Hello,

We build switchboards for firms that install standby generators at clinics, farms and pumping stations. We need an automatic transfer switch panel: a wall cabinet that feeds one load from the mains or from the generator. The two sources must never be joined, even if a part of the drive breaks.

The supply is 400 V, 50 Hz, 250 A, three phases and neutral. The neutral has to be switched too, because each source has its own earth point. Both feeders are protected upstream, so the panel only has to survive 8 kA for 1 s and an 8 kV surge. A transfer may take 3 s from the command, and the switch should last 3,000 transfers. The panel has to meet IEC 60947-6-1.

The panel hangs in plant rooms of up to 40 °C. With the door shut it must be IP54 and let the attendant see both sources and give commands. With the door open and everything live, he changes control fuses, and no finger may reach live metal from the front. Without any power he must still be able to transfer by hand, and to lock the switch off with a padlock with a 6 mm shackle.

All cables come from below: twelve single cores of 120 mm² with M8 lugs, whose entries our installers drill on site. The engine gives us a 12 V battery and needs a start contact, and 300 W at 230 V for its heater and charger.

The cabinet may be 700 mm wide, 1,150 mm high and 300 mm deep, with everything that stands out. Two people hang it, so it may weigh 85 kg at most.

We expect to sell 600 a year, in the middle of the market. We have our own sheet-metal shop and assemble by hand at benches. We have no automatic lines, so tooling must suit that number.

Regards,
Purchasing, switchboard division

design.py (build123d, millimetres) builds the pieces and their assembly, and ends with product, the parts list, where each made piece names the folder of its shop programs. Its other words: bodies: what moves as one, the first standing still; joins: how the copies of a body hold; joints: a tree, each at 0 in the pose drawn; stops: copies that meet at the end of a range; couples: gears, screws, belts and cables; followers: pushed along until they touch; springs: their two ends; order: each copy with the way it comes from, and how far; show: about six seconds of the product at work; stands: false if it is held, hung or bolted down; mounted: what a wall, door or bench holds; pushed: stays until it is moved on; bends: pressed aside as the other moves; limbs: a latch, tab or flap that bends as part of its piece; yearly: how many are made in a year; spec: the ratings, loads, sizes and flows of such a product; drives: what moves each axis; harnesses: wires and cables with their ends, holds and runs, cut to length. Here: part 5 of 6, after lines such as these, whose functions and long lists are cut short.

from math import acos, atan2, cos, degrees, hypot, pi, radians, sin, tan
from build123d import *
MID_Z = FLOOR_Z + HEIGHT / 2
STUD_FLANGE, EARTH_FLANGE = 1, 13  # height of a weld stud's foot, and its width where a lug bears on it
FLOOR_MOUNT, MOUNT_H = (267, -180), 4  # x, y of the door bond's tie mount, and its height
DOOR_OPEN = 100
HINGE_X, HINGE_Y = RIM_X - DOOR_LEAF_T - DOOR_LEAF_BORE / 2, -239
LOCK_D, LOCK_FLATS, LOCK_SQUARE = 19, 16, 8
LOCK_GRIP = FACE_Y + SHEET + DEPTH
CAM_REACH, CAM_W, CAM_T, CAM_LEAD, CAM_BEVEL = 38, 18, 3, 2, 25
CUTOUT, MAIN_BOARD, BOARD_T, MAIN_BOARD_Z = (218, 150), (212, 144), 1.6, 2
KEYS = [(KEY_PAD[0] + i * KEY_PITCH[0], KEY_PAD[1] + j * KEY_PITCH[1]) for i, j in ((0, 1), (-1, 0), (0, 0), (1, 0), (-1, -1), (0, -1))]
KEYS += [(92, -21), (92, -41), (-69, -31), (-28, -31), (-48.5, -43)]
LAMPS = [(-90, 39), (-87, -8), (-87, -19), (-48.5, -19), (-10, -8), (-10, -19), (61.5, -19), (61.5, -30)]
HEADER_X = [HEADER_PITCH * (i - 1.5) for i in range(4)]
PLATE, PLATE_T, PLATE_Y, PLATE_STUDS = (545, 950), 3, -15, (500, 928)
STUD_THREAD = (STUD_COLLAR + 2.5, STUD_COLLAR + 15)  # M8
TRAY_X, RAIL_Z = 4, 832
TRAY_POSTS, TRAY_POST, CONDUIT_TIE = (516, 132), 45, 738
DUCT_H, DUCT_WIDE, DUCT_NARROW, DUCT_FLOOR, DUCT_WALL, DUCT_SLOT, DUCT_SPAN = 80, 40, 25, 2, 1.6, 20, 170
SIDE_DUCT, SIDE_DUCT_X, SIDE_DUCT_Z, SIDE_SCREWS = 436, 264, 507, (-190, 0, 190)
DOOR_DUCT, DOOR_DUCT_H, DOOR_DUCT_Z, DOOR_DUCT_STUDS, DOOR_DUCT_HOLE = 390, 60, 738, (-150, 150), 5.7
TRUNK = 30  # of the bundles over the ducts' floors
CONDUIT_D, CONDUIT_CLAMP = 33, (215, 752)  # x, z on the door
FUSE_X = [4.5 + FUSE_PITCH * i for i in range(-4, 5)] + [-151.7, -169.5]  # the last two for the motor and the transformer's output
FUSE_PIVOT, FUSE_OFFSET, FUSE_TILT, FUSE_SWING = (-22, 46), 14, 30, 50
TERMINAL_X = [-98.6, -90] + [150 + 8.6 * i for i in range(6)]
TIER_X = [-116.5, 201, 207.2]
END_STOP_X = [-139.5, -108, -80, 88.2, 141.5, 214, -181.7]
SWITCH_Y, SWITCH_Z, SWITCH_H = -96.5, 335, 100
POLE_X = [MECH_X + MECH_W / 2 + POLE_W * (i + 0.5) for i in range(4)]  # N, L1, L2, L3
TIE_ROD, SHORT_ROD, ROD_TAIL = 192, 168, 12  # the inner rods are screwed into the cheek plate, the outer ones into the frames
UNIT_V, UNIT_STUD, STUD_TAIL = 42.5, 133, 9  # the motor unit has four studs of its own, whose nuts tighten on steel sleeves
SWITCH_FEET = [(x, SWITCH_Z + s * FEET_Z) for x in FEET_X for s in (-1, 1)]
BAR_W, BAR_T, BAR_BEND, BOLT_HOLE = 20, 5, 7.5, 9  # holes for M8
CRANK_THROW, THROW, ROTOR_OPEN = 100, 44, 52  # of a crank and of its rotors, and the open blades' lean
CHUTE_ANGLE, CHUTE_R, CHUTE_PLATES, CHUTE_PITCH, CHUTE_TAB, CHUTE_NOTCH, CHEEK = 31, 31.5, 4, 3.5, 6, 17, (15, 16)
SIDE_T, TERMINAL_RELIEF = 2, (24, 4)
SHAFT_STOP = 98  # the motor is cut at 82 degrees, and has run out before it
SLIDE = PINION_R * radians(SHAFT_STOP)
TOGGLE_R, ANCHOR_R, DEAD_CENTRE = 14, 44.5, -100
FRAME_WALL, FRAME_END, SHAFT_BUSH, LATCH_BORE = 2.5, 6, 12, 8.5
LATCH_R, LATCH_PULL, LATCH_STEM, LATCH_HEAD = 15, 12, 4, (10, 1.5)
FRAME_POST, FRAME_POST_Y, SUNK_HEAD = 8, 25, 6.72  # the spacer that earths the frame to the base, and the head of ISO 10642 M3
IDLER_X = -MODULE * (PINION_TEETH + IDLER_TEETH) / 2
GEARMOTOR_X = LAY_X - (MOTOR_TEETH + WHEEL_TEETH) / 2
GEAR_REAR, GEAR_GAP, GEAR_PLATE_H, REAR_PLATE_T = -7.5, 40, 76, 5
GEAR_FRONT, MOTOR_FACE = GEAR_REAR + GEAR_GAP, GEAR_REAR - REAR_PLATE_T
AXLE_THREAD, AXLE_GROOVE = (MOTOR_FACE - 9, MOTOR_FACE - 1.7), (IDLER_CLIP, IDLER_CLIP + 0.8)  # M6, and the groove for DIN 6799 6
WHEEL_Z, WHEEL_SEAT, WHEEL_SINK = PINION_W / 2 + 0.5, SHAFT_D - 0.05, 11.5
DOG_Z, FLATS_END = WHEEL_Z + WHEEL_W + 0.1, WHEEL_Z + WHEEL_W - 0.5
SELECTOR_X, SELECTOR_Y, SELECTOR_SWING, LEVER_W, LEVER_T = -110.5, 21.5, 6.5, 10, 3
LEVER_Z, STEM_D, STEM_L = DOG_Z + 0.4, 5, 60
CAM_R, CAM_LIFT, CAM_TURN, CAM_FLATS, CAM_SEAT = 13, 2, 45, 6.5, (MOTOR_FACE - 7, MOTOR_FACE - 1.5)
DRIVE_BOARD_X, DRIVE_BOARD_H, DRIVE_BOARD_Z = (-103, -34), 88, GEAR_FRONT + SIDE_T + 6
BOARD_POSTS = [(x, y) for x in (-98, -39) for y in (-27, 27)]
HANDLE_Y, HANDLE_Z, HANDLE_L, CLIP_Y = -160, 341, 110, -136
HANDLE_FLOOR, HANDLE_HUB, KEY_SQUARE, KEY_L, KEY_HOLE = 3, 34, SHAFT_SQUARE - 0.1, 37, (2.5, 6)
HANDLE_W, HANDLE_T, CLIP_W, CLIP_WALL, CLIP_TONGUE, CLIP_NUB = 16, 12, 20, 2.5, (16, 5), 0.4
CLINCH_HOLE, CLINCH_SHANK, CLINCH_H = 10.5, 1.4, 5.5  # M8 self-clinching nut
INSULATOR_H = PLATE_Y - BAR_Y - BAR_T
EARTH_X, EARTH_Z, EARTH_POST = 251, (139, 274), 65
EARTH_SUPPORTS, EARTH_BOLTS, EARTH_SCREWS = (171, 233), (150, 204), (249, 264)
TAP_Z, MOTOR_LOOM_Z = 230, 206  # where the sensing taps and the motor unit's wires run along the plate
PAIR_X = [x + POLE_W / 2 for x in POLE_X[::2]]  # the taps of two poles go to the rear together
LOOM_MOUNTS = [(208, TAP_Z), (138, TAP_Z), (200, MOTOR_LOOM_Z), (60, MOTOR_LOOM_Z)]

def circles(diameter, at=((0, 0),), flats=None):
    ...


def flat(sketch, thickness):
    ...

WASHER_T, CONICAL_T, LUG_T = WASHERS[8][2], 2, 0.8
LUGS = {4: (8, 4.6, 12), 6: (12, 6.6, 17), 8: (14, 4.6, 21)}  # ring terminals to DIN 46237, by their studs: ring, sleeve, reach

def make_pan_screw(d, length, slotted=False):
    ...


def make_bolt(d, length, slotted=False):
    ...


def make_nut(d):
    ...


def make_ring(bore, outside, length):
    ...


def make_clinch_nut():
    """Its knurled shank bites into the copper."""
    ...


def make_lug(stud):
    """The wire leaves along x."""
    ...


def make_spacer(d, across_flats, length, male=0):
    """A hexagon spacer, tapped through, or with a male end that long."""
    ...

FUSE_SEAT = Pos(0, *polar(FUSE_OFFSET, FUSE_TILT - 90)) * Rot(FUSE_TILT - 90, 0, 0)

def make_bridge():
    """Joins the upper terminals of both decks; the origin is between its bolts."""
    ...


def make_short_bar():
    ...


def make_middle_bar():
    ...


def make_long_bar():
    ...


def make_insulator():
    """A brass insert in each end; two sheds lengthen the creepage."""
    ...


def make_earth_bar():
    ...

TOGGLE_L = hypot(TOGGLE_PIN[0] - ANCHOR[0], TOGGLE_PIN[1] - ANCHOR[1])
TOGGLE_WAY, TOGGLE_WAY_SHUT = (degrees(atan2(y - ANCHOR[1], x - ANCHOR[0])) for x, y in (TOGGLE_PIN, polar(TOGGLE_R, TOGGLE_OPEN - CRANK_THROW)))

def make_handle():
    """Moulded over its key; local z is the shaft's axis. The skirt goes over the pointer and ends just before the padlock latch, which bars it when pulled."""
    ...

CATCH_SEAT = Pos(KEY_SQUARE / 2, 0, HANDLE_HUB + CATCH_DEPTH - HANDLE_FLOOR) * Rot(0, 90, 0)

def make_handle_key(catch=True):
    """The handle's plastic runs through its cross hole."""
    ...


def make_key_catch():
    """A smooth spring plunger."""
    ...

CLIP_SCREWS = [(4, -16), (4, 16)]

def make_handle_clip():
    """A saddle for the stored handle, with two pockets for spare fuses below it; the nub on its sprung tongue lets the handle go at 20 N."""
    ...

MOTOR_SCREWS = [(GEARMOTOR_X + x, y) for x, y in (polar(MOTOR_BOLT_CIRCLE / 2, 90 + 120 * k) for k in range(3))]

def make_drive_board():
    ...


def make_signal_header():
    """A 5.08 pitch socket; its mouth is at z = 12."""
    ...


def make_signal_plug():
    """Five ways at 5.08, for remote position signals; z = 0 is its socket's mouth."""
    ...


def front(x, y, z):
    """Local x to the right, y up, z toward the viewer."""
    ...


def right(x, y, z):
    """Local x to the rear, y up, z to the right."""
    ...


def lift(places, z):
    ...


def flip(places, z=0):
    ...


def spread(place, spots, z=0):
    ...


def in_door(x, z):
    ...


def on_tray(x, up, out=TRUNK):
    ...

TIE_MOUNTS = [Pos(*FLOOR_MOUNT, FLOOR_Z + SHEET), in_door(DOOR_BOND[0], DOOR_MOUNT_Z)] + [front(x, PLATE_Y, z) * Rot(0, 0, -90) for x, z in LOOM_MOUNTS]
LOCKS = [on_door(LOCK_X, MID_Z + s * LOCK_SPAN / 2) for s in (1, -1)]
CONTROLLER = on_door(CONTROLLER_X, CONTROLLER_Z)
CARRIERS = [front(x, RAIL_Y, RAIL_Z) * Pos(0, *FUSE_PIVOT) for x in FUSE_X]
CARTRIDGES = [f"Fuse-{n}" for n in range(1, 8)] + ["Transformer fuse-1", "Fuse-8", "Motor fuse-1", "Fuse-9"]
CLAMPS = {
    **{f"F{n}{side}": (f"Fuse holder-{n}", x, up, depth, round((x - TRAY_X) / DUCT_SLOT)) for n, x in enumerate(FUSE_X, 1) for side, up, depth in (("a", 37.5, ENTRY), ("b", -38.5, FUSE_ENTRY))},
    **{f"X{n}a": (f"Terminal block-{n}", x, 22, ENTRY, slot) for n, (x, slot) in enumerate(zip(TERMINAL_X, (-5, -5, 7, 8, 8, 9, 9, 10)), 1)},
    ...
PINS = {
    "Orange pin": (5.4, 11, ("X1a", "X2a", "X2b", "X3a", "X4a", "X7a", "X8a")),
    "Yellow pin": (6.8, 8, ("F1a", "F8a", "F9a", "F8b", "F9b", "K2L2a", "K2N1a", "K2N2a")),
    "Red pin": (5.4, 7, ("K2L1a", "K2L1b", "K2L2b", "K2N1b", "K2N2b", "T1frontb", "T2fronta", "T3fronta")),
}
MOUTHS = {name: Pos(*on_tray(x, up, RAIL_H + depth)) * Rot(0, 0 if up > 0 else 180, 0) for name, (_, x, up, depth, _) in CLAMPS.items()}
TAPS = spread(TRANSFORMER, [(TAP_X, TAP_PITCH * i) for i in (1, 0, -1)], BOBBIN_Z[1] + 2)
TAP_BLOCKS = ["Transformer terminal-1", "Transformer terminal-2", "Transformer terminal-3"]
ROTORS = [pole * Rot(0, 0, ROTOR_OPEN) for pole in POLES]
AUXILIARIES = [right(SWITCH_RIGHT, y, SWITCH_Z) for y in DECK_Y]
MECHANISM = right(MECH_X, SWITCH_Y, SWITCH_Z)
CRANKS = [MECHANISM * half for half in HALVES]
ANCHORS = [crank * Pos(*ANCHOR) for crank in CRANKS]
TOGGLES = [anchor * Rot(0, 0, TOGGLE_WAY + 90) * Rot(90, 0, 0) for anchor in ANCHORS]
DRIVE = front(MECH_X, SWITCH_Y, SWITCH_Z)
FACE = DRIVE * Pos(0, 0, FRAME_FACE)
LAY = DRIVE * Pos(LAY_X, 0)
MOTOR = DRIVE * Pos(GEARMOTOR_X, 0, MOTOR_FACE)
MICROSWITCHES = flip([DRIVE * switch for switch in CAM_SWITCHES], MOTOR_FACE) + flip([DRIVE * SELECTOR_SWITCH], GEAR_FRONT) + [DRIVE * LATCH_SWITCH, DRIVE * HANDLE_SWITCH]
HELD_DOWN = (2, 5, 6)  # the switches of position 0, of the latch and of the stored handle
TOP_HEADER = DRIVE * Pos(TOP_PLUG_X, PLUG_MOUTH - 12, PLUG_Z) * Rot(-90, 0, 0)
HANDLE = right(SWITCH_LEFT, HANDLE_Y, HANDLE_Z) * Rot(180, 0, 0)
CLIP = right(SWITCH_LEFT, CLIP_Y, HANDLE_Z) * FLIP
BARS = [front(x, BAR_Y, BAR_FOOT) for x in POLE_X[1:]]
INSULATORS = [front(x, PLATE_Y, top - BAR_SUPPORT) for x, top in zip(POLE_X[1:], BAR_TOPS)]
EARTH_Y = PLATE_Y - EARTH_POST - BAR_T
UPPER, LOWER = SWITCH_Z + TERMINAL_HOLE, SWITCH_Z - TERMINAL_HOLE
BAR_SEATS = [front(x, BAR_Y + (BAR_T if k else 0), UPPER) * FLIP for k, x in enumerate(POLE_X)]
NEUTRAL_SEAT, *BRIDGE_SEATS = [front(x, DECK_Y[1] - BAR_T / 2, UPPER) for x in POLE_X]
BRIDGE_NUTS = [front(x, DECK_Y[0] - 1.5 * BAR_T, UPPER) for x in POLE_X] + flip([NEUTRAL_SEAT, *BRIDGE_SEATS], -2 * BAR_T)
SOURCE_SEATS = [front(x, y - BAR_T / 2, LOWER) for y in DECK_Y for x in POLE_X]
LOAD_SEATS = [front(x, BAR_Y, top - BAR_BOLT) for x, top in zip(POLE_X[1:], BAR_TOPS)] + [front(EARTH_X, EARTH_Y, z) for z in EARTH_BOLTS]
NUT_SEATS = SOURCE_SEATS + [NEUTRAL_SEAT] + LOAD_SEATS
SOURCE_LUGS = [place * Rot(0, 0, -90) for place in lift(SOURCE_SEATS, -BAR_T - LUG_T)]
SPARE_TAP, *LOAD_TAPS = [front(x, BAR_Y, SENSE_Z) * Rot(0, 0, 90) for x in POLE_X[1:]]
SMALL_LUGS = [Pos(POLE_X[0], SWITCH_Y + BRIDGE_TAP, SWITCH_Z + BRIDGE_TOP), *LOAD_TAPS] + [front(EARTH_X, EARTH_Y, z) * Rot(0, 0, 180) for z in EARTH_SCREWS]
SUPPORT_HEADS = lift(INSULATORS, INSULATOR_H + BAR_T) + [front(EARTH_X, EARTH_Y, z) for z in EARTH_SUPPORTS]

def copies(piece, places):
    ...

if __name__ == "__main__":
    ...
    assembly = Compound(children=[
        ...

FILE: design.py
        *copies(make_spacer(3, 5.5, 6, 4), spread(DRIVE, BOARD_POSTS, GEAR_FRONT + SIDE_T)),  # Board post
        DRIVE * Pos(0, 0, DRIVE_BOARD_Z) * make_drive_board(),  # Drive board-1
        *copies(make_pan_screw(3, 5), spread(DRIVE, BOARD_POSTS, DRIVE_BOARD_Z + BOARD_T)),  # Board screw
        TOP_HEADER * make_signal_header(),  # Signal header-1
        TOP_HEADER * Pos(0, 0, 12) * make_signal_plug(),  # Signal plug-1
        CLIP * make_handle_clip(),  # Handle clip-1
        *copies(make_pan_screw(2.9, 9.5), spread(CLIP, CLIP_SCREWS, CLIP_WALL)),  # Clip screw
        HANDLE * make_handle(),  # Handle-1
        HANDLE * Pos(0, 0, HANDLE_FLOOR) * make_handle_key(),  # Handle key-1

        HANDLE * Pos(0, 0, HANDLE_FLOOR) * CATCH_SEAT * make_key_catch(),  # Key catch-1

        *copies(make_bridge(), [right(x, SWITCH_Y, UPPER) for x in POLE_X]),  # Bridge
        BARS[0] * make_short_bar(),  # Short bar-1
        BARS[1] * make_middle_bar(),  # Middle bar-1
        BARS[2] * make_long_bar(),  # Long bar-1
        *copies(make_clinch_nut(), BRIDGE_NUTS),  # Bridge nut
        *copies(make_bolt(8, 25), lift(BAR_SEATS, CONICAL_T) + flip(SOURCE_SEATS, -BAR_T - LUG_T) + flip(LOAD_SEATS, -BAR_T)),  # Terminal bolt
        *copies(make_bolt(8, 20, slotted=True), [seat * Pos(0, 0, CONICAL_T) * Rot(0, 0, 20) for seat in BRIDGE_SEATS]),  # Bridge screw
        NEUTRAL_SEAT * Pos(0, 0, 17) * flat(circles(8), -35),  # Neutral stud-1
        *copies(make_ring(8.4, 18, CONICAL_T), NUT_SEATS + BAR_SEATS + BRIDGE_SEATS),  # Conical washer
        *copies(make_nut(8), lift(NUT_SEATS, CONICAL_T)),  # Terminal nut
        *copies(make_lug(8), SOURCE_LUGS),  # Source lug
        *copies(make_lug(4), SMALL_LUGS),  # Small lug
        *copies(make_pan_screw(4, 6), [SPARE_TAP] + lift(SMALL_LUGS, LUG_T)),  # Lug screw
        *copies(make_insulator(), INSULATORS),  # Insulator
        *copies(make_ring(6, 7, -10), flip(INSULATORS) + lift(INSULATORS, INSULATOR_H)),  # Insulator insert
        *copies(make_pan_screw(6, 12), flip(INSULATORS, -PLATE_T)),  # Insulator screw
        *copies(make_ring(6.4, 18, WASHER_T), SUPPORT_HEADS),  # Support washer
        *copies(make_pan_screw(6, 16, slotted=True), [head * Pos(0, 0, WASHER_T) * Rot(0, 0, 20) for head in SUPPORT_HEADS]),  # Support screw
        *copies(make_spacer(6, 13, EARTH_POST, 8), [front(EARTH_X, PLATE_Y, z) for z in EARTH_SUPPORTS]),  # Earth post
        front(EARTH_X, EARTH_Y + BAR_T, EARTH_Z[0]) * make_earth_bar(),  # Earth bar-1
    ])


# ---------------------------------------------------------------- product

def each(piece, *numbers):
    """Copies of a piece: each("Nut", 3) is the first three, each("Nut", 4, 6) the fourth to the sixth."""
    return [f"{piece}-{n}" for n in range(numbers[0] if len(numbers) > 1 else 1, numbers[-1] + 1)]


def one(*pieces, n=1):
    return [f"{piece}-{n}" for piece in pieces]


def made(material, finish, *pieces, **more):
    return {p: {"folder": p.lower().replace(" ", "_"), "material": material, "finish": finish, **more} for p in pieces}


def bought(name, *pieces, **more):
    return {p: {"bought": name, **more} for p in pieces}


def thread(d, start, end, male=False, at=(0, 0)):
    return {"male": male, "d": d, "pitch": {3: 0.5, 4: 0.7, 5: 0.8, 6: 1, 8: 1.25, 19: 1}[d], "from": [*at, start], "to": [*at, end]}


def joined(how, these, those):
    return [[a, b, how] for a, b in zip(these, those * len(these) if len(those) == 1 else those)]


def point(place, x=0, y=0, z=0):
    return [round(v, 3) for v in (place * Pos(x, y, z)).position]


def way(place, x=0, y=0, z=1):
    return [round(v, 5) for v in (place * Pos(x, y, z)).position - place.position]


def put(these, side=None, travel=60):
    return {"put": these, "from": side, "travel": travel} if side else {"put": these}


def lead(these, *path):
    return {"put": these, "path": list(path)}


def group(name, *steps):
    return {"group": name, "steps": list(steps)}


PAINT, ZINC, DARK, LIGHT, DUCT_GREY, BLACK, YELLOW = "#cbcbc5 paint", "zinc steel", "#45494b plastic", "#bdbab0 plastic", "#8e9090 plastic", "#161616 plastic", "#f0c010 plastic"
LOCK, FUSE_HOLDER, RELAY = "quarter-turn lock, double bit 5, M19, grip 26", "fuse holder 10x38, 32 A 690 V", "relay module 12 V DC 0.5 W, 2 changeover contacts 8 A"
GEARMOTOR = "worm gear motor 220 V DC 60 W, 60 rpm, 5 N m short-time, ball-bearing output"
MICROSWITCH, AUXILIARY = "subminiature microswitch 250 V 5 A, overtravel plunger, 1.5 N", "rotary auxiliary switch 250 V 6 A, push-in terminals"
PIN_TERMINAL = "insulated pin terminal DIN 46231, 1.9x8"

PIECES = {
    **made("steel DC01", PAINT, "Shell", "Roof", "Floor", "Door"),
    **made("aluminium 6063-T6", PAINT, "Gland plate"),  # steel round each single core would heat up
    **made("structural steel S355", PAINT, "Door leaf"),
    **made("structural steel S355", ZINC, "Body leaf", "Lock cam", "Selector lever", "Selector stem", "Side plate", "Cheek plate", "Rear gear plate"),
    **made("galvanised steel DX51D", ZINC, "Mounting plate", "Tray", "Guard bracket", "Left strip", "Right strip", "Switch base", "Motor foot", "Transformer foot"),
    **made("steel DC01", ZINC, "Rail", "Arc plate", "Front gear plate"),
    **made("wear steel 450 HB", ZINC, "Lock disc", "Latch finger"),
    **made("mild steel S235", "steel", "Plate stud", threads=[thread(8, *STUD_THREAD, True)]),
    **made("mild steel S235", ZINC, "Hinge pin", "Gear block", "Case sleeve"),
    **made("steel C45", ZINC, "Cam plate", "Crank", "Crank cheek", "Lay shaft", "Motor pinion"),
    **made("alloy steel 42CrMo4", ZINC, "Main shaft", "Rack", "Slide post", "Idler", "Handle key"),  # the posts tempered
    **made("free-cutting steel 11SMnPb30", ZINC, "Toggle seat", "Toggle guide", "Latch stem", "Clutch sleeve", "Selector pivot"),
    **made("free-cutting steel 11SMnPb30", "blackened steel", "Handle socket"),
    **made("steel C45", ZINC, "Idler axle", threads=[thread(6, *AXLE_THREAD, True)]),
    **made("brass C360", "brass", "Blade spacer", "Clutch wheel"),
    **made("aluminium 6063-T6", "aluminium", "Mechanism frame"),
    **made("spring steel", "steel", "Contact spring", "Toggle spring", "Latch spring", "Clutch spring"),
    **made("spring steel", "steel", "Detent spring", flexible=True),
    **made("copper ETP", "copper", "Short bar", "Middle bar", "Long bar", "Earth bar"),
    **made("copper ETP", "silver", "Bridge", "Terminal", "Contact tongue", "Contact blade"),
    **made("electrical steel M400-50A", "steel", "E stack", "I stack"),
    **made("copper winding", "copper", "Primary winding", "Secondary winding"),
    **made("insulation winding", "#d8c060 plastic", "Coil wrap"),
    **made("PA6-GF30 V0", "#d8cba0 plastic", "Bobbin"),
    **made("PA6-GF30 V0", LIGHT, "Left shell", "Right shell"),
    **made("PA6-GF30 V0", DARK, "Rotor", "End cover"),
    **made("PA6-GF30", BLACK, "Handle", "Handle clip", "Pointer"),
    **made("PA6-GF30", "#c42a24 plastic", "Padlock latch"),
    **made("PC V0", DARK, "Pole cover", "Mechanism cover", "Motor case", "End cap"),
    **made("PC-ABS V0", BLACK, "Bezel", "Controller cover"),
    **made("PC", "clear", "Guard", "Pole pane", "Display pane"),
    **made("acetal (POM)", "#e4e4e0 plastic", "Selector knob", "Position cam"),
    **made("PVC", DUCT_GREY, "Cross duct", "Cross lid", "Link duct", "Link lid", "Side duct", "Side lid", "Door duct", "Door lid"),
    **made("PVC", DARK, "Frame filler"),
    **made("BMC", "#8a2c20 plastic", "Insulator"),
    **made("pultruded GRP", "#c9c79a plastic", "Rod sleeve"),
    **made("rubber FKM", "black rubber", "Blade buffer"),
    **made("vulcanised fibre", "#7a3028 plastic", "Chute cheek"),
    **made("PET", YELLOW, "Door label", "Guard label", "Warning label", "Earth mark"),
    **made("PET", "#ececec plastic", "Earth notice", "Type label", "Rating label", "Switch tag"),
    **made("foam", "black rubber", "Door gasket", "Bezel seal", "Gland seal"),  # skinned polyurethane on the door, else closed-cell EPDM
    **made("silicone", "#dcdcd8 plastic", "Key"),
    **made("silicone", "#b03a34 plastic", "Stop key", folder="key"),
    **made("silicone", "#6f9030 plastic", "Start key", folder="key"),
    **made("FR4", "#1f6b3a plastic", "Controller board", "Drive board"),

    # The screws of the lock cams and of the gear frame, the tie rods and the idler's nut come with a locking patch
    **bought("ISO7380 M5x20", "Gland screw", finish=ZINC),
    **bought("ISO7045 M2x8", "Microswitch screw"),
    **bought("ISO7045 M3x4", "Detent screw"),
    **bought("ISO7045 M3x5", "Board screw"),
    **bought("ISO7045 M3x8", "Cover screw"),
    **bought("ISO7045 M3x12", "Auxiliary screw"),
    **bought("ISO7045 M4x4", "Leaf screw"),
    **bought("ISO7045 M4x6", "Lug screw"),
    **bought("ISO7045 M4x8", "Duct screw", "Transformer screw"),
    **bought("ISO7045 M4x10", "Post screw", "Motor screw"),
    **bought("ISO7045 M4x20", "Block screw"),
    **bought("ISO7045 M4x40", "Core screw"),
    **bought("ISO7045 M5x10", "Cam screw", "Base screw"),
    **bought("ISO7045 M6x12", "Insulator screw"),
    **bought("ISO10642 M3x6", "Case screw", "Frame screw", finish=ZINC),
    **bought("ISO10642 M3x8", "Plate screw", finish=ZINC),
    **bought("TAPPING 2.9x9.5", "Controller screw", "Clip screw"),
    **bought("ISO4017 M6x12", "Tray bolt"),
    **bought("ISO4017 M8x25", "Terminal bolt"),
    **bought("ISO4032 M4", "Duct nut", "Core nut"),
    **bought("ISO10511 M4", "Tie nut", "Unit nut"),
    **bought("ISO4032 M6", "Bond nut", "Bracket nut", "Guard nut", "Idler nut"),
    **bought("DIN6799 6", "Idler clip", "Cam clip", "Pinion clip", flexible=True),
    **bought("ISO4032 M8", "Plate nut", "Terminal nut"),
    **bought("ISO7089 M4", "Duct washer"),
    **bought("ISO7089 M5", "Cam washer"),
    **bought("ISO7089 M6", "Bond washer", "Bracket washer", "Idler washer"),
    **bought("ISO7089 M8", "Plate washer"),
    **bought("spring pin ISO 8752 2x10", "Socket pin", material="spring steel", finish="blackened steel"),
    **bought("ISO2338 4x8", "Slide dowel"),
    **bought("ISO2338 4x10", "Clutch pin"),
    **bought("knurled pin 4x24, straight knurl on both ends", "Blade pin", material="steel", finish=ZINC),
    **bought("hardened dowel pin ISO 8734 5x10", "Drive pin", material="bearing steel 100Cr6", finish="steel"),
    **bought("hardened dowel pin ISO 8734 5x35", "Anchor pin", material="bearing steel 100Cr6", finish="steel"),
    **bought("hardened dowel pin DIN 6325 5x36", "Toggle pin", material="bearing steel 100Cr6", finish="steel"),
    **bought("smooth spring plunger with ball 3x4, 3 N", "Key catch", material="stainless steel 303", finish="steel", grams=0.2),
    **bought(f"ROD M4x{TIE_ROD}", "Tie rod"),
    **bought(f"ROD M4x{SHORT_ROD}", "Short tie rod"),
    **bought(f"ROD M4x{UNIT_STUD}", "Unit stud"),
    **bought("ROD M8x35", "Neutral stud"),
    **bought("STUD M6x16", "Guard stud"),
    **bought("INSERT M3x4", "Cover insert"),
    **bought("INSERT M6x10", "Insulator insert"),
    **bought("RIVET 4x3", "Rail rivet"),
    **bought("RIVET 4x4", "Duct rivet"),
    **bought("slotted pan screw ISO 1580 M6x16", "Support screw", material="steel", finish=ZINC, threads=[thread(6, 0, -16, True)]),
    **bought("slotted hexagon screw DIN 933 Sz M8x20", "Bridge screw", material="steel", finish=ZINC, threads=[thread(8, 0, -20, True)]),
    **bought("self-clinching nut M8", "Bridge nut", material="steel", finish=ZINC, threads=[thread(8, -CLINCH_SHANK, CLINCH_H)]),
    **bought("insulated ring terminal DIN 46237 M4, 1.5 mm2", "Small lug", material="copper", finish=YELLOW, grams=0.8),
    **bought("insulated ring terminal DIN 46237 M6, 6 mm2", "Bond lug", material="copper", finish=BLACK, grams=2),
    **bought("insulated ring terminal DIN 46237 M8, 1.5 mm2", "Source lug", material="copper", finish=YELLOW, grams=1.3),
    **bought(PIN_TERMINAL, "Orange pin", material="copper", finish="#e08a1c plastic", grams=0.6),
    **bought(PIN_TERMINAL, "Yellow pin", material="copper", finish=YELLOW, grams=0.7),
    **bought(PIN_TERMINAL, "Red pin", material="copper", finish="#b02428 plastic", grams=0.5),
    **bought("adhesive cable tie mount 19x19", "Tie mount", material="PA6", finish="white plastic", grams=1),
    **bought("large washer ISO 7093 M6", "Guard washer", "Support washer", material="steel", finish=ZINC),
    **bought("large washer ISO 7093 M4", "Tie washer", "Unit washer", material="steel", finish=ZINC),
    **bought("disc springs 12x4.2x0.6, stack of four in series", "Disc stack", material="spring steel", finish="blackened steel"),
    **bought("conical washer DIN 6796 M8", "Conical washer", material="steel", finish=ZINC),
    **bought("weld stud ISO 13918 PT M6x14", "Bracket stud", material="mild steel S235", finish="copper", threads=[thread(6, STUD_FLANGE, 14, True)]),
    **bought(f"earthing weld stud M6x14, flange {EARTH_FLANGE}", "Earth stud", material="mild steel S235", finish="copper", threads=[thread(6, STUD_FLANGE, 14, True)]),
    **bought("weld stud ISO 13918 PT M4x10", "Duct stud", material="mild steel S235", finish="copper", threads=[thread(4, STUD_FLANGE, 10, True)]),
    **bought("hexagon spacer M6x45, male-female", "Tray post", material="steel", finish=ZINC, threads=[thread(6, 0, -8, True), thread(6, TRAY_POST, TRAY_POST - 16)]),
    **bought("hexagon spacer M6x65, male-female", "Earth post", material="steel", finish=ZINC, threads=[thread(6, 0, -8, True), thread(6, EARTH_POST, EARTH_POST - 16)]),
    **bought("hexagon spacer M3x6, male-female", "Board post", material="brass", finish="brass", threads=[thread(3, 0, -4, True), thread(3, 6, 1)]),
    **bought("hexagon spacer M3x8, male-female", "Frame post", material="steel", finish=ZINC, threads=[thread(3, 0, -FRAME_END, True), thread(3, FRAME_POST, 1)]),
    **bought("hexagon spacer M4x40", "Gear post", material="steel", finish=ZINC, threads=[thread(4, GEAR_GAP, 0)]),
    **bought("sintered bush 8x12x6", "Shaft bush", material="sintered bronze", finish="bronze"),
    **bought("sintered bush 8x12x8", "Idler bush", material="sintered bronze", finish="bronze"),
    **bought("flanged sintered bush 8x10x4", "Lay bush", material="sintered bronze", finish="bronze"),
    **bought(LOCK, "Lock housing", material="zinc", finish="#6c6c68 paint", grams=32, threads=[thread(LOCK_D, -1, -25, True)]),
    **bought(LOCK, "Lock insert", material="zinc", finish="chrome", grams=16, threads=[thread(5, 0.2 - CAM_T - LOCK_GRIP, 9 - LOCK_GRIP)]),
    **bought("back nut M19x1", "Lock nut", material="steel", finish=ZINC, threads=[thread(LOCK_D, 0, 5)]),
    **bought(FUSE_HOLDER, "Fuse holder", material="PA6", finish="#c9c7c0 plastic", grams=48),
    **bought(FUSE_HOLDER, "Fuse carrier", material="PA6", finish="#d4d2cc plastic", grams=9),
    **bought("cartridge fuse 10x38 gG 2 A 500 V", "Fuse", material="ceramic", finish="white plastic", grams=8),
    **bought("cartridge fuse 10x38 aM 0.5 A 500 V", "Transformer fuse", material="ceramic", finish="white plastic", grams=8),
    **bought("cartridge fuse 10x38 gG 1 A 500 V", "Motor fuse", material="ceramic", finish="white plastic", grams=8),
    **bought(RELAY, "Relay socket", material="PA6", finish="#3a7cc0 plastic", grams=40),
    **bought(RELAY, "Start relay", material="PC", finish="#2f6aa4 plastic", grams=20),
    **bought(RELAY, "Relay clip", material="PA6", finish="#bcb8b6 plastic", grams=3),
    **bought("contactor relay, coil 230 V AC 2 W, 2 NO + 2 NC", "Contactor relay", material="PA6", finish="#67696a plastic", grams=270),
    **bought("terminal block 6 mm2, screw clamp", "Terminal block", material="PA6", finish="#98968e plastic", grams=14),
    **bought("two-tier terminal block 2.5 mm2, screw clamp", "Tier terminal", material="PA6", finish="#a4a29c plastic", grams=15),
    **bought("end stop clamp for TH 35 rail", "End stop", material="PA6", finish="#4c4c4a plastic", grams=9),
    **bought("conduit clamp 33, M4 foot", "Conduit clamp", material="PA6", finish=BLACK, grams=6, threads=[thread(4, 2 * STUD_FLANGE, 11)]),
    **bought("transformer terminal block, 2 ways, 4 mm2", "Transformer terminal", material="PA6", finish="#e0601c plastic", grams=9),
    **bought(AUXILIARY, "Auxiliary switch", material="PA6", finish="#333634 plastic", grams=45),
    **bought(AUXILIARY, "Auxiliary spindle", material="PA6", finish=BLACK, grams=3),
    **bought(GEARMOTOR, "Gearmotor", material="steel", finish=ZINC, grams=650, threads=[thread(4, 0, -8, at=(x - GEARMOTOR_X, y)) for x, y in MOTOR_SCREWS]),
    **bought(GEARMOTOR, "Gearmotor shaft", material="steel", finish="steel", grams=13),
    **bought(MICROSWITCH, "Microswitch", material="PBT-GF30", finish=BLACK, grams=2),
    **bought(MICROSWITCH, "Microswitch plunger", material="acetal (POM)", finish="red plastic", grams=0.1),
    **bought("graphic LCD module 128x64, 3.3 V 0.2 W", "Display", material="glass", finish="#7f8458 plastic", grams=55),
    **bought("light pipe 3x9.5", "Light pipe", material="PC", finish="#5c6054 plastic", grams=0.1),
    **bought("pluggable 5.08 header with plug, 5 ways", "Signal header", "Signal plug", material="PA6", finish="#3f9a55 plastic", grams=5),
}

KEY_COPIES = each("Key", len(KEYS)) + one("Stop key", "Start key")
BODIES = {
    "cabinet": ["Shell-1"],
    "door": one("Door", "Door gasket", "Door label", "Door duct", "Door lid", "Conduit clamp", "Bezel seal", "Bezel", "Display pane", "Display", "Controller board", "Controller cover")
    + one("Earth stud", "Bond lug", "Bond washer", "Bond nut", "Tie mount", n=2) + each("Door leaf", 3) + each("Lock housing", 2) + each("Lock nut", 2) + each("Duct stud", 3)
    + each("Duct washer", 2) + each("Duct nut", 2) + KEY_COPIES + each("Light pipe", len(LAMPS)) + each("Controller screw", 4),
    **{f"lock {n}": one("Lock insert", "Lock cam", "Cam washer", "Cam screw", n=n) for n in (1, 2)},
    "main shaft": one("Main shaft", "Lock disc", "Handle socket", "Socket pin", "Pointer"),
    "cam slide": ["Rack-1"] + each("Cam plate", 2) + each("Slide post", 2) + each("Slide dowel", 2),
    **{f"crank {n}": one("Crank", "Crank cheek", "Drive pin", "Toggle pin", n=n) for n in (1, 2)},
    **{f"deck {n}": [c for piece in ("Rotor", "Blade spacer", "Contact spring", "Blade pin") for c in each(piece, 4 * n - 3, 4 * n)]
       + each("Contact blade", 8 * n - 7, 8 * n) + one("Auxiliary spindle", n=n) for n in (1, 2)},
    **{f"toggle seat {n}": one("Toggle seat", n=n) for n in (1, 2)},
    **{f"toggle {n}": one("Toggle guide", "Toggle spring", n=n) for n in (1, 2)},
    "idler": one("Idler", "Idler bush"),
    "lay shaft": one("Lay shaft", "Position cam", "Cam clip"),
    "clutch wheel": ["Clutch wheel-1"],
    "clutch": ["Clutch sleeve-1"] + each("Clutch pin", 2),
    "motor shaft": one("Gearmotor shaft", "Motor pinion", "Pinion clip"),
    "selector": one("Selector lever", "Selector pivot", "Selector stem", "Selector knob"),
    **{f"plunger {n}": one("Microswitch plunger", n=n) for n in range(1, len(MICROSWITCHES) + 1)},
    "latch": one("Padlock latch", "Latch stem", "Latch finger"),
    "handle": one("Handle", "Handle key", "Key catch"),
    **{f"fuse {n}": [f"Fuse carrier-{n}", cartridge] for n, cartridge in enumerate(CARTRIDGES, 1)},
}

JOINS = [
    # TIG seams, stud welds and spot welds
    *joined("weld", one("Roof", "Floor") + each("Plate stud", 4) + each("Bracket stud", 4) + ["Earth stud-1", "Earth stud-3"], ["Shell-1"]),
    *joined("weld", each("Door leaf", 3) + each("Duct stud", 3) + ["Earth stud-2"], ["Door-1"]),
    ["Selector stem-1", "Selector lever-1", "weld"],
    *joined("weld", each("Pole pane", 8), each("Pole cover", 8)),  # ultrasonic
    *joined("solder", each("Contact tongue", 16), each("Terminal", 16)),  # hard-soldered between resistance electrodes, so that the palm stays hard
    *joined("solder", one("Display", "Signal header"), one("Controller board", "Drive board")),
    *joined("glue", one("Door gasket", "Door label"), ["Door-1"]),
    *joined("glue", each("Tie mount", 2), one("Floor", "Door")),
    *joined("glue", one("Warning label", "Earth notice", "Earth mark") + each("Tie mount", 3, len(TIE_MOUNTS)), ["Mounting plate-1"]),
    *joined("glue", one("Guard label", "Type label", "Rating label", "Switch tag", "Display pane"), one("Guard", "Tray", "E stack", "Mechanism cover", "Bezel")),
    *joined("glue", one("Primary winding", "Secondary winding", "E stack"), ["Bobbin-1"]),  # varnish
    *joined("glue", each("Coil wrap", 2), one("Primary winding", "Secondary winding")),
    *joined("overmould", [f"Insulator-{n % 3 + 1}" for n in range(6)], each("Insulator insert", 6)),  # without the inserts' knurls
    ["Handle-1", "Handle key-1", "overmould"],
    *joined("press", each("Bridge nut", 8), each("Bridge", 4) * 2),
    *joined("press", each("Hinge pin", 3), each("Body leaf", 3)),
    *joined("press", each("Guard stud", 4), each("Guard bracket", 4)),  # self-clinching, without their flush heads
    *joined("press", each("Light pipe", len(LAMPS)), ["Bezel-1"]),  # without their crush ribs
    *joined("press", TAP_BLOCKS, ["Bobbin-1"]),  # without the barbs of their tags
    *joined("press", each("Cover insert", 4), ["End cover-1"]),  # knurled and set hot
    *joined("press", each("Blade pin", 8), each("Rotor", 8)),  # without their knurls
    *[[f"Arc plate-{CHUTE_PLATES * c + k + 1}", f"Chute cheek-{2 * c + side}", "press"] for c in range(16) for k in range(CHUTE_PLATES) for side in (1, 2)],
    *joined("press", each("Shaft bush", 2), each("Mechanism frame", 2)),  # all bushes are r7 in H7, and drawn at their nominal size
    *joined("press", each("Slide post", 2) + each("Slide dowel", 2), ["Rack-1"]),
    *joined("press", each("Slide post", 2) + each("Slide dowel", 2), each("Cam plate", 2) * 2),
    *joined("press", each("Drive pin", 2) + each("Toggle pin", 2) * 2, each("Crank", 2) * 2 + each("Crank cheek", 2)),
    *joined("press", each("Anchor pin", 2), ["Side plate-1"]),
    *joined("press", each("Lay bush", 2), one("Rear gear plate", "Front gear plate")),
    *joined("press", one("Idler bush", "Latch stem"), one("Idler", "Latch finger")),
    *joined("press", each("Clutch pin", 2), ["Clutch sleeve-1"]),
    *joined("press", one("Socket pin", "Pointer", "Latch stem", "Key catch", "Position cam", "Selector pivot", "Selector knob"),
            one("Main shaft", "Handle socket", "Padlock latch", "Handle key", "Lay shaft", "Selector lever", "Selector stem")),
    *joined("snap", each("Cross lid", 2) + one("Link lid", "Side lid", "Door lid"), each("Cross duct", 2) + one("Link duct", "Side duct", "Door duct")),
    *joined("snap", each("Pole cover", 8) * 2, each("Left shell", 8) + each("Right shell", 8)),
    *joined("snap", each("Fuse holder", len(FUSE_X)) + one("Relay socket", "Contactor relay") + each("Terminal block", len(TERMINAL_X)) + each("Tier terminal", len(TIER_X)), ["Rail-1"]),
    *joined("snap", each("End stop", len(END_STOP_X)), ["Rail-1"]),  # and then clamped by their own screws
    *[[f"{piece}-{n}", CLAMPS[name][0], "clamp"] for piece, (_, _, clamps) in PINS.items() for n, name in enumerate(clamps, 1)],  # in the devices' own screw terminals
    *joined("rests", CARTRIDGES, each("Fuse carrier", len(FUSE_X))),
]

UP, DOWN, LEFT, RIGHT, FRONT, REAR = [0, 0, 1], [0, 0, -1], [-1, 0, 0], [1, 0, 0], [0, -1, 0], [0, 1, 0]
DOOR_OUT, DOOR_IN, DOOR_STOP = way(CONTROLLER), way(CONTROLLER, z=-1), 132 - DOOR_OPEN


def joint(body, kind, place, axis, span=None, on="cabinet", name=None, **more):
    return {"name": name or body, "type": kind, "on": on, "moves": body, "at": point(place), "axis": axis, **({"range": span} if span else {}), **more}


JOINTS = [
    joint("door", "hinge", Pos(HINGE_X, HINGE_Y, MID_Z), UP, [-DOOR_OPEN, DOOR_STOP], holds_by="hand"),
    *[joint(f"lock {n}", "hinge", lock, DOOR_IN, [0, 90], "door", after={"door": -DOOR_OPEN}, holds_by=one("Lock housing", "Lock insert", n=n)) for n, lock in enumerate(LOCKS, 1)],
    joint("main shaft", "hinge", DRIVE, REAR, [-SHAFT_STOP, SHAFT_STOP], name="transfer"),  # -90 is I, the mains; 90 is II, the generator
    joint("cam slide", "slide", MECHANISM, UP, [-SLIDE, SLIDE]),
    *[joint(f"{body} {n}", "hinge", crank, LEFT, [0, throw]) for body, throw in (("crank", CRANK_THROW), ("deck", THROW)) for n, crank in enumerate(CRANKS, 1)],
    *[joint(f"toggle seat {n}", "hinge", anchor, RIGHT, [-1, TOGGLE_WAY_SHUT - TOGGLE_WAY + 1]) for n, anchor in enumerate(ANCHORS, 1)],
    *[joint(f"toggle {n}", "slide", toggle, way(toggle), [ANCHOR_R - TOGGLE_R - TOGGLE_L - 1, 1], f"toggle seat {n}") for n, toggle in enumerate(TOGGLES, 1)],
    joint("idler", "hinge", DRIVE * Pos(IDLER_X, 0), REAR),
    joint("lay shaft", "hinge", LAY, REAR),
    joint("clutch wheel", "hinge", LAY * Pos(0, 0, WHEEL_Z), REAR),
    joint("motor shaft", "hinge", MOTOR, REAR),
    joint("selector", "hinge", DRIVE * Pos(IDLER_X, SELECTOR_Y, LEVER_Z), FRONT, [0, SELECTOR_SWING], holds_by=one("Detent spring", "Selector stem")),
    joint("clutch", "slide", LAY * Pos(0, 0, DOG_Z), FRONT, [0, 3.4], "lay shaft"),
    *[joint(f"plunger {n}", "slide", switch, way(switch, 0, -1, 0), [-CAM_LIFT, 0] if n in HELD_DOWN else [0, CAM_LIFT]) for n, switch in enumerate(MICROSWITCHES, 1)],
    joint("latch", "slide", FACE * Pos(0, LATCH_R), FRONT, [0, LATCH_PULL], holds_by="hand"),  # at position 0 only; a padlock keeps it out
    joint("handle", "slide", HANDLE, FRONT, [0, HANDLE_L], comes_out=True, holds_by=one("Handle clip", "Handle")),  # out of its clip; in use it goes on the socket and turns "transfer"
    *[joint(f"fuse {n}", "hinge", carrier, RIGHT, [0, FUSE_SWING], holds_by=one("Fuse holder", "Fuse carrier", n=n)) for n, carrier in enumerate(CARRIERS, 1)],
]


def pole_steps(n):
    """Pole n is built aside in its right shell; the chutes go in with the rotor, over the tips of its blades."""
    window, both = way(ROTORS[0], 0, 1, 0), (2 * n - 1, 2 * n)
    return [
        *[group(f"contact {k}", put([f"Terminal-{k}"]), put([f"Contact tongue-{k}"], DOWN if k % 2 else UP, 30)) for k in both],
        *[group(f"chute {k}", put([f"Chute cheek-{2 * k}"]), put(each("Arc plate", CHUTE_PLATES * (k - 1) + 1, CHUTE_PLATES * k), LEFT, 20), put([f"Chute cheek-{2 * k - 1}"], LEFT, 20)) for k in both],
        group(f"rotor {n}", put([f"Rotor-{n}"]), put(each("Contact blade", *both), window), put(one("Blade spacer", "Contact spring", n=n), window), put([f"Blade pin-{n}"], RIGHT, 50)),
        group(f"cover {n}", put([f"Pole cover-{n}"]), put([f"Pole pane-{n}"], FRONT, 20)),
        group(f"pole {n}", put([f"Right shell-{n}"]), *[put([f"@contact {k}"], LEFT) for k in both], put([f"@rotor {n}"] + [f"@chute {k}" for k in both], LEFT),
              put(each("Blade buffer", *both) + [f"Pole pane-{n + 8}"], LEFT), put([f"Left shell-{n}"], LEFT), put([f"@cover {n}"], FRONT, 30)),
    ]


ORDER = [
    group("body", put(["Shell-1"]), put(["Roof-1"], UP), put(["Floor-1"], DOWN), put(each("Plate stud", 4), FRONT, 300),
          lead(each("Bracket stud", 2), [40, 0, 0], [0, -100, 0]), lead(each("Bracket stud", 3, 4) + ["Earth stud-1", "Earth stud-3"], [-40, 0, 0], [0, -150, 0]),
          put(["Gland seal-1"], DOWN), put(["Gland plate-1"], DOWN), put(each("Gland screw", 8), DOWN)),
    put(["@body"]), lead(["Tie mount-1"], [-40, 0, 40], [0, -150, 0]),

    group("cam slide", put(["Rack-1"]), put(each("Cam plate", 2), LEFT), put(each("Slide post", 2) + each("Slide dowel", 2), LEFT)),
    *[step for n in (1, 2) for step in (
        group(f"crank {n}", put([f"Crank-{n}"]), put(one("Drive pin", "Toggle pin", n=n), LEFT), put([f"Crank cheek-{n}"], LEFT)),
        group(f"toggle {n}", put([f"Toggle seat-{n}"]), *[put([c], way(TOGGLES[n - 1])) for c in one("Toggle spring", "Toggle guide", n=n)]),
        group(f"frame {n}", put([f"Mechanism frame-{n}"]), put([f"Shaft bush-{n}"], FRONT if n == 2 else REAR, 20)))],
    group("latch", put(["Latch stem-1"]), put(["Latch finger-1"], FRONT)),
    group("mechanism", put(["Main shaft-1"]), put(["Lock disc-1"], FRONT), put(["@cam slide"], RIGHT), put(["@crank 1"], UP, 80), put(["@crank 2"], DOWN, 80), put(["Side plate-1"], RIGHT),
          *[put([f"@toggle {n}"], way(toggle, z=-1)) for n, toggle in enumerate(TOGGLES, 1)], put(each("Anchor pin", 2), LEFT), put(["@latch"], LEFT),
          put(["@frame 1"], REAR, 100), put(["@frame 2"], FRONT, 100), put(each("Frame filler", 2), LEFT), put(each("Plate screw", 4), RIGHT),
          put(["Cheek plate-1"], LEFT), put(each("Plate screw", 5, 8), LEFT), put(["Handle socket-1"], FRONT), put(["Socket pin-1"], LEFT),
          *[put(c, FRONT) for c in (["Latch spring-1"], ["Mechanism cover-1"], each("Cover screw", 2), ["Pointer-1"], ["Padlock latch-1"], ["Switch tag-1"])]),

    group("selector", put(["Selector lever-1"]), put(["Selector stem-1"], FRONT), put(["Selector pivot-1"], FRONT)),
    group("idler", put(["Idler-1"]), put(["Idler bush-1"], REAR), put(["Idler axle-1"], REAR), lead(["Idler clip-1"], [-7, 0, 0], [0, -20, 0])),
    group("clutch", put(["Clutch sleeve-1"]), put(each("Clutch pin", 2), REAR, 20)),
    group("front plate", put(["Front gear plate-1"]), put(["Lay bush-2"], REAR), put(one("Microswitch", "Microswitch plunger", n=4), REAR), put(each("Microswitch screw", 7, 8), REAR),
          put(one("Microswitch", "Microswitch plunger", n=5), FRONT), lead(each("Microswitch screw", 9, 10), [-12, 0, 0], [0, -40, 0]),
          put(["Detent spring-1"], FRONT), put(each("Detent screw", 2) + each("Board post", 4), FRONT)),
    group("drive board", put(["Drive board-1"]), put(["Signal header-1"], FRONT)),
    group("gear frame", put(["Rear gear plate-1"]), put(["Lay bush-1"], FRONT), put(each("Gear post", 2) + each("Gear block", 2), FRONT), put(["@idler"], FRONT),
          put(each("Post screw", 4) + ["Idler washer-1"], REAR), put(["Idler nut-1"], REAR), put(["Lay shaft-1"], FRONT, 80), put(["Position cam-1"], REAR), lead(["Cam clip-1"], [-7, 0, 0], [0, 30, 0]),
          *[put(one("Microswitch", "Microswitch plunger", n=n), REAR) for n in (1, 2, 3)], put(each("Microswitch screw", 6), REAR),
          put(one("Gearmotor", "Gearmotor shaft"), REAR), put(each("Motor screw", len(MOTOR_SCREWS)), FRONT), put(["Motor pinion-1"], FRONT), lead(["Pinion clip-1"], [-7, 0, 0], [0, -40, 0]),
          put(one("Microswitch", "Microswitch plunger", n=6), FRONT), put(each("Microswitch screw", 11, 12), FRONT),
          *[put([c], FRONT, 80) for c in ("Clutch wheel-1", "@selector", "@clutch", "Clutch spring-1", "@front plate")], put(each("Post screw", 5, 8), FRONT),
          put(["@drive board"], FRONT), put(each("Board screw", 4), FRONT)),
    group("motor unit", put(["Motor case-1"]), put(["@gear frame"], LEFT, 150), put(each("Case screw", 2), UP), put(["Selector knob-1"], FRONT), put(["Signal plug-1"], UP)),
    group("end cap", put(["End cap-1"]), put(["Handle clip-1"], LEFT), put(each("Clip screw", 2), LEFT)),

    *[step for n in range(1, 9) for step in pole_steps(n)],
    group("end cover", put(["End cover-1"]), put(each("Cover insert", 4), RIGHT, 20)),
    *[group(f"bridge {n}", put([f"Bridge-{n}"]), *[lead([f"Bridge nut-{k}"], [0, y, 0], [0, 0, -30]) for k, y in ((n, -10), (n + 4, 10))]) for n in range(1, 5)],
    group("switch", put(["@mechanism"]), *[put([f"@pole {n}"], RIGHT, 200) for n in range(1, 9)], put(each("Rod sleeve", 8), RIGHT, 160), put(["@end cover"], RIGHT),
          *[put([c], REAR) for c in one("Frame post", "Switch base", "Frame screw")], put(each("Tie rod", 4) + each("Short tie rod", 4), RIGHT, 220),
          *[put(c, RIGHT) for c in (each("Tie washer", 6), each("Disc stack", 8), each("Tie nut", 8))],
          *[put(c, LEFT, 160) for c in (["@motor unit"], each("Block screw", 4), each("Unit stud", 4), each("Case sleeve", 4), ["@end cap"], ["Motor foot-1"] + each("Unit washer", 2), each("Unit nut", 4))],
          *[put(one("Auxiliary switch", "Auxiliary spindle", n=n), RIGHT) for n in (1, 2)], put(each("Auxiliary screw", 4), RIGHT),
          *[put([f"@bridge {n}"], UP) for n in range(1, 5)], put(one("Short bar", "Middle bar", "Long bar"), UP), put(each("Conical washer", 15, 18), UP, 280), put(each("Terminal bolt", 4) + each("Terminal bolt", 13, 15), REAR, 80),
          put(each("Conical washer", 19, 21), FRONT, 100), put(each("Bridge screw", 3) + ["Neutral stud-1"], FRONT, 100),
          *[put(c, FRONT, 160) for c in (each("Conical washer", 9, 12), each("Terminal nut", 9, 12), ["Lug screw-1"])]),

    group("coil", put(["Bobbin-1"]), {"put": one("Primary winding", "Secondary winding"), "in_place": "wound"}, {"put": each("Coil wrap", 2), "in_place": "wound"}, put(TAP_BLOCKS, FRONT)),
    group("transformer", put(["@coil"]), put(["E stack-1"], FRONT, 80), put(["I stack-1"], REAR), put(["Transformer foot-1"], RIGHT), put(["Transformer foot-2"], LEFT),
          put(each("Core screw", 4), LEFT, 80), put(each("Core nut", 4), RIGHT), put(["Rating label-1"], FRONT)),
    *[group(f"fuse {n}", put([f"Fuse carrier-{n}"]), put([CARTRIDGES[n - 1]], way(carrier * FUSE_SEAT))) for n, carrier in enumerate(CARRIERS, 1)],
    group("tray", put(["Tray-1"]), put(["Rail-1"], FRONT), put(each("Rail rivet", 3), FRONT), put(each("Cross duct", 2) + ["Link duct-1"], FRONT), put(each("Duct rivet", 8), FRONT, 120),
          *[put([f"Fuse holder-{n}", f"@fuse {n}"], FRONT, 120) for n in range(1, len(FUSE_X) + 1)], put(one("Relay socket", "Start relay", "Relay clip"), FRONT, 120),
          *[put([c], FRONT, 120) for c in ["Contactor relay-1"] + each("Terminal block", len(TERMINAL_X)) + each("Tier terminal", len(TIER_X))],
          put(each("End stop", len(END_STOP_X)) + ["Type label-1"], FRONT, 120)),
    *[group(f"insulator {n}", put([f"Insulator-{n}"]), put([f"Insulator insert-{n}"], REAR, 20), put([f"Insulator insert-{n + 3}"], FRONT, 20)) for n in (1, 2, 3)],
    group("earth bar", put(["Earth bar-1"]), put(each("Terminal bolt", 16, 17), REAR), put(each("Conical washer", 13, 14), FRONT), put(each("Terminal nut", 13, 14), FRONT)),
    group("plate", put(["Mounting plate-1"]), *[put([f"@insulator {n}"], FRONT) for n in (1, 2, 3)], put(each("Insulator screw", 3), REAR),
          *[put(c, FRONT, 240) for c in (
              one("Warning label", "Earth notice", "Earth mark") + each("Tie mount", 3, len(TIE_MOUNTS)), ["@switch"], each("Base screw", len(SWITCH_FEET)), each("Earth post", 2) + each("Tray post", 4), ["@earth bar"], each("Support washer", 5),
              each("Support screw", 5), ["@transformer"], each("Transformer screw", 4), ["Side duct-1"], each("Duct screw", 3), ["@tray"], each("Tray bolt", 4))]),
    put(["@plate"], FRONT, 300), put(each("Plate washer", 4), FRONT, 300), put(each("Plate nut", 4), FRONT, 300),

    group("controller board", put(["Controller board-1"]), put(["Display-1"], DOOR_OUT)),
    group("controller", put(["Bezel-1"]), put(["Display pane-1"] + each("Light pipe", len(LAMPS)), DOOR_OUT), put(KEY_COPIES, DOOR_IN), put(["@controller board"], DOOR_IN)),
    group("door", put(["Door-1"]), put(each("Door leaf", 3) + each("Duct stud", 3) + ["Earth stud-2"], DOOR_IN), put(["Door gasket-1"], DOOR_IN),
          *[put(one("Lock housing", "Lock insert", n=n), DOOR_OUT) for n in (1, 2)], *[put(each(piece, 2), DOOR_IN) for piece in ("Lock nut", "Lock cam", "Cam washer", "Cam screw")],
          put(one("Bezel seal", "Door label"), DOOR_OUT), put(["@controller"], DOOR_OUT),
          *[put(c, DOOR_IN, 100) for c in (["Controller cover-1"], each("Controller screw", 4), ["Conduit clamp-1"], ["Door duct-1", "Tie mount-2"], each("Duct washer", 2), each("Duct nut", 2))]),
    put(each("Body leaf", 3), FRONT), lead(each("Leaf screw", 6), [-20, 0, 0], [0, -60, 0]),
    put(["@door"], DOOR_OUT, 100), lead(each("Hinge pin", 2), [0, 0, -70], [0, -8, 0], [-100, -100, 0]), lead(["Hinge pin-3"], [0, 0, 70], [0, -8, 0], [-100, -100, 0]),
    *[lead(c, [-40, 0, 0], [0, -800, 0]) for c in (["Bond lug-1"], ["Bond washer-1", "Bond washer-3"], ["Bond nut-1", "Bond nut-3"])],
    *[put([c], DOOR_IN, 100) for c in one("Bond lug", "Bond washer", "Bond nut", n=2)],

    # Pins and lugs are crimped onto the control harness on the bench and come in with it; their bolts and screws follow
    *[lead([f"{piece}-{n}" for piece, (_, _, clamps) in PINS.items() for n, name in enumerate(clamps, 1) if name.endswith(side)], [0, 0, up], [0, -250, 0]) for side, up in (("a", 12), ("b", -12))],

    lead(each("Small lug", 5), [0, -5, 0], [0, 0, 10], [0, -250, 0]), lead(each("Source lug", 8), [0, 0, -40], [0, -250, 0]),
    lead(each("Terminal bolt", 5, 12), [0, 27, 0], [0, 0, -50], [0, -250, 0]),
    *[lead(each(piece, 8), [0, -22, 0], [0, 0, -50], [0, -250, 0]) for piece in ("Conical washer", "Terminal nut")],
    lead(["Lug screw-2"], [0, 0, 20], [0, -250, 0]), put(each("Lug screw", 3, 6), FRONT, 250),

    put(each("Cross lid", 2), FRONT, 150), put(["Link lid-1"], FRONT, 150), lead(["Side lid-1"], [0, -15, 0], [-20, 0, 0], [0, -150, 0]), put(["Door lid-1"], DOOR_IN, 100),
    group("handle", put(["Handle-1"]), put(["Handle key-1"], LEFT), lead(["Key catch-1"], [0, 4.2, 0], [-20, 0, 0])), put(["@handle"], FRONT, 240),
    *[step for n in range(1, 5) for step in (
        group(f"bracket {n}", put([f"Guard bracket-{n}"]), put([f"Guard stud-{n}"], REAR, 30)), lead([f"@bracket {n}"], [30 if n < 3 else -30, 0, 0], [0, -100, 0]))],
    *[lead([f"{side} strip-1"], [x, 0, 0], [0, 0, 8], [0, -200, 0]) for side, x in (("Left", 24), ("Right", -24))],  # between the guard's studs and the cabinet's lips, and over the floor's
    *[lead([f"{piece}-{n}"], [30 if n < 3 else -30, 0, 0], [0, -100, 0]) for n in range(1, 5) for piece in ("Bracket washer", "Bracket nut")],
    lead(["Guard-1"], [0, -30, 0], [0, 0, 8], [0, -140, 0]),  # off its studs, then over the floor's lip
    *[put(c, FRONT, 170) for c in (each("Guard washer", 4), each("Guard nut", 4), ["Guard label-1"])],
]

# ---------------------------------------------------------------- wiring
# Mains and generator, 400 V 250 A each: the installer's cables, through the gland plate to the lower terminals. Load: the three bars and the N bridge.
# Sensing, 400 V 0.1 A: lower terminals, F1 to F3 (mains) and F4 to F6 (generator), controller J1 and J2; both neutrals over the tier terminal T1.
# Motor unit, 230 V 0.45 A: F1 or F4, as the contactor relay K2 chooses, then F10 (1 A), to its plug M. Commands I, 0, II come from J4.
# K2's coil lies on the generator, which the controller starts and stops: a sagging mains never feeds a transfer.
# Controller, 18 V 1 A: load bar L2, F8 (0.5 A), transformer, back to N over X2; its output over F11 (2 A) to J3; and 12 V 1 A from the engine's battery: X7, F7, J3.
# Start relay K1: coil from J3, contact to T2. Alarm contact: J3 to T3. Auxiliary switches S1 and S2: to J4. Engine's heater and charger, 230 V 1.5 A together: load bar L3, F9, which feeds nothing else, X3 to X6.
# In the motor unit: three cam switches stop the motor at I, 0 and II. The coil of its mains relay is fed through three switches in series,
# which are closed only with the selector on motor, the handle in its clip and the padlock latch in.


def behind_door(x, z, off=TRUNK):
    return point(in_door(x, z), z=off)


def slot_x(number):
    return TRAY_X + DUCT_SLOT * number


ROWS = {1: (-5, -2, 1, 4, 7, 10), -1: (-7, -3, 0, 3, 6)}  # the slots at which the bundles of the upper and the lower duct are bound, and wires fan out to the left


def fork(s, slot):
    return f"{'upper' if s > 0 else 'lower'}{slot + 11}"


def ring(on, lug, stud, place):
    _, sleeve, reach = LUGS[stud]
    return {"on": on, "drawn": lug, "by": f"ring M{stud}", "at": point(place, reach, 0, sleeve / 2 + 0.1), "out": way(place, 1, 0, 0), "row": way(place)}


ENDS = {
    **{name: {"on": CLAMPS[name][0], "by": "ferrule", "at": point(mouth), "out": way(mouth), "row": RIGHT, "pitch": 8} for name, mouth in MOUTHS.items()},
    **{name: {"on": CLAMPS[name][0], "drawn": f"{piece}-{n}", "by": "ferrule", "at": point(MOUTHS[name], z=reach), "out": way(MOUTHS[name]), "row": RIGHT}
       for piece, (_, reach, clamps) in PINS.items() for n, name in enumerate(clamps, 1)},
    **{f"J{n}": {"board": "Controller board-1", "ref": f"J{n}", "keyed": "coding pins", "fitted_in_place": True} for n in range(1, 5)},
    "M": {"board": "Drive board-1", "ref": "J1", "out": DOWN, "keyed": "coding pins", "fitted_in_place": True},
    **{name: {"on": TAP_BLOCKS[n - 1], "by": "ferrule", "at": point(TAPS[n - 1], -11, 0, 6), "out": LEFT, "row": UP, "pitch": 8} for name, n in (("primary", 1), ("secondary", 3))},
    **{f"S{n}": {"on": f"Auxiliary switch-{n}", "by": "ferrule", "at": point(place, 0, 30, 9), "out": UP, "row": REAR, "pitch": 14} for n, place in enumerate(AUXILIARIES, 1)},
    **{f"{('mains', 'gen')[n // 4]}{n % 4}": ring(f"Terminal-{2 * n + 2}", f"Source lug-{n + 1}", 8, place) for n, place in enumerate(SOURCE_LUGS)},
    **{name: ring(f"{bar}-1", f"Small lug-{n}", 4, SMALL_LUGS[n - 1])
       for n, (name, bar) in enumerate((("load0", "Bridge"), ("load2", "Middle bar"), ("load3", "Long bar"), ("PE1", "Earth bar"), ("PE2", "Earth bar")), 1)},
}

SIDE_Y, LOOM_Y, SENSE_Y = -55, PLATE_Y - MOUNT_H - 6, -78
HOLDS = {
    **{fork(s, slot): {"at": on_tray(slot_x(slot), s * DUCT_SPAN / 2), "along": RIGHT} for s, row in ROWS.items() for slot in row},
    "link": {"at": on_tray(205, -DUCT_SPAN / 2, 45), "along": RIGHT},
    "transformer": {"at": [-286, -77, 694], "along": UP},
    **{name: {"at": [SIDE_DUCT_X, SIDE_Y, z], "along": UP} for name, z in (("side1", 670), ("side2", 520), ("side3", 430))},
    "sense1": {"at": [178, SENSE_Y, 457], "along": [3, 0, 1]},
    "sense2": {"at": [225, SENSE_Y + 8, 473], "along": [2, 0, 1]},
    "aux": {"at": [232, SIDE_Y + 8, 407], "along": RIGHT},
    "foot": {"at": [SIDE_DUCT_X, SIDE_Y, 296], "along": UP},
    **{name: {"tie": f"Tie mount-{n}", "at": [x, LOOM_Y, z], "along": RIGHT} for n, (name, (x, z)) in enumerate(zip(("taps1", "taps0", "loom1", "loom0"), LOOM_MOUNTS), 3)},
    **{f"{source}_pair{n}": {"at": [x, y, TAP_Z], "along": REAR} for source, y in (("mains", -42), ("gen", -112)) for n, x in enumerate(PAIR_X)},
    "body_tie": {"tie": "Tray-1", "at": [277, -80, CONDUIT_TIE], "along": UP},
    "door_clamp": {"by": "Conduit clamp-1", "at": behind_door(*CONDUIT_CLAMP), "along": UP},
    **{f"door{n}": {"at": behind_door(DUCT_SLOT * round(HEADER_X[n - 1] / DUCT_SLOT) + 15, DOOR_DUCT_Z), "along": way(CONTROLLER, 1, 0, 0)} for n in (2, 3, 4)},
}


def run(start, end, *points, inside=None, **more):
    """Wires dressed by hand along the points."""
    return {"via": [start, 0, *points, end], "dressed": True, **({"in": inside} if inside else {}), **more}
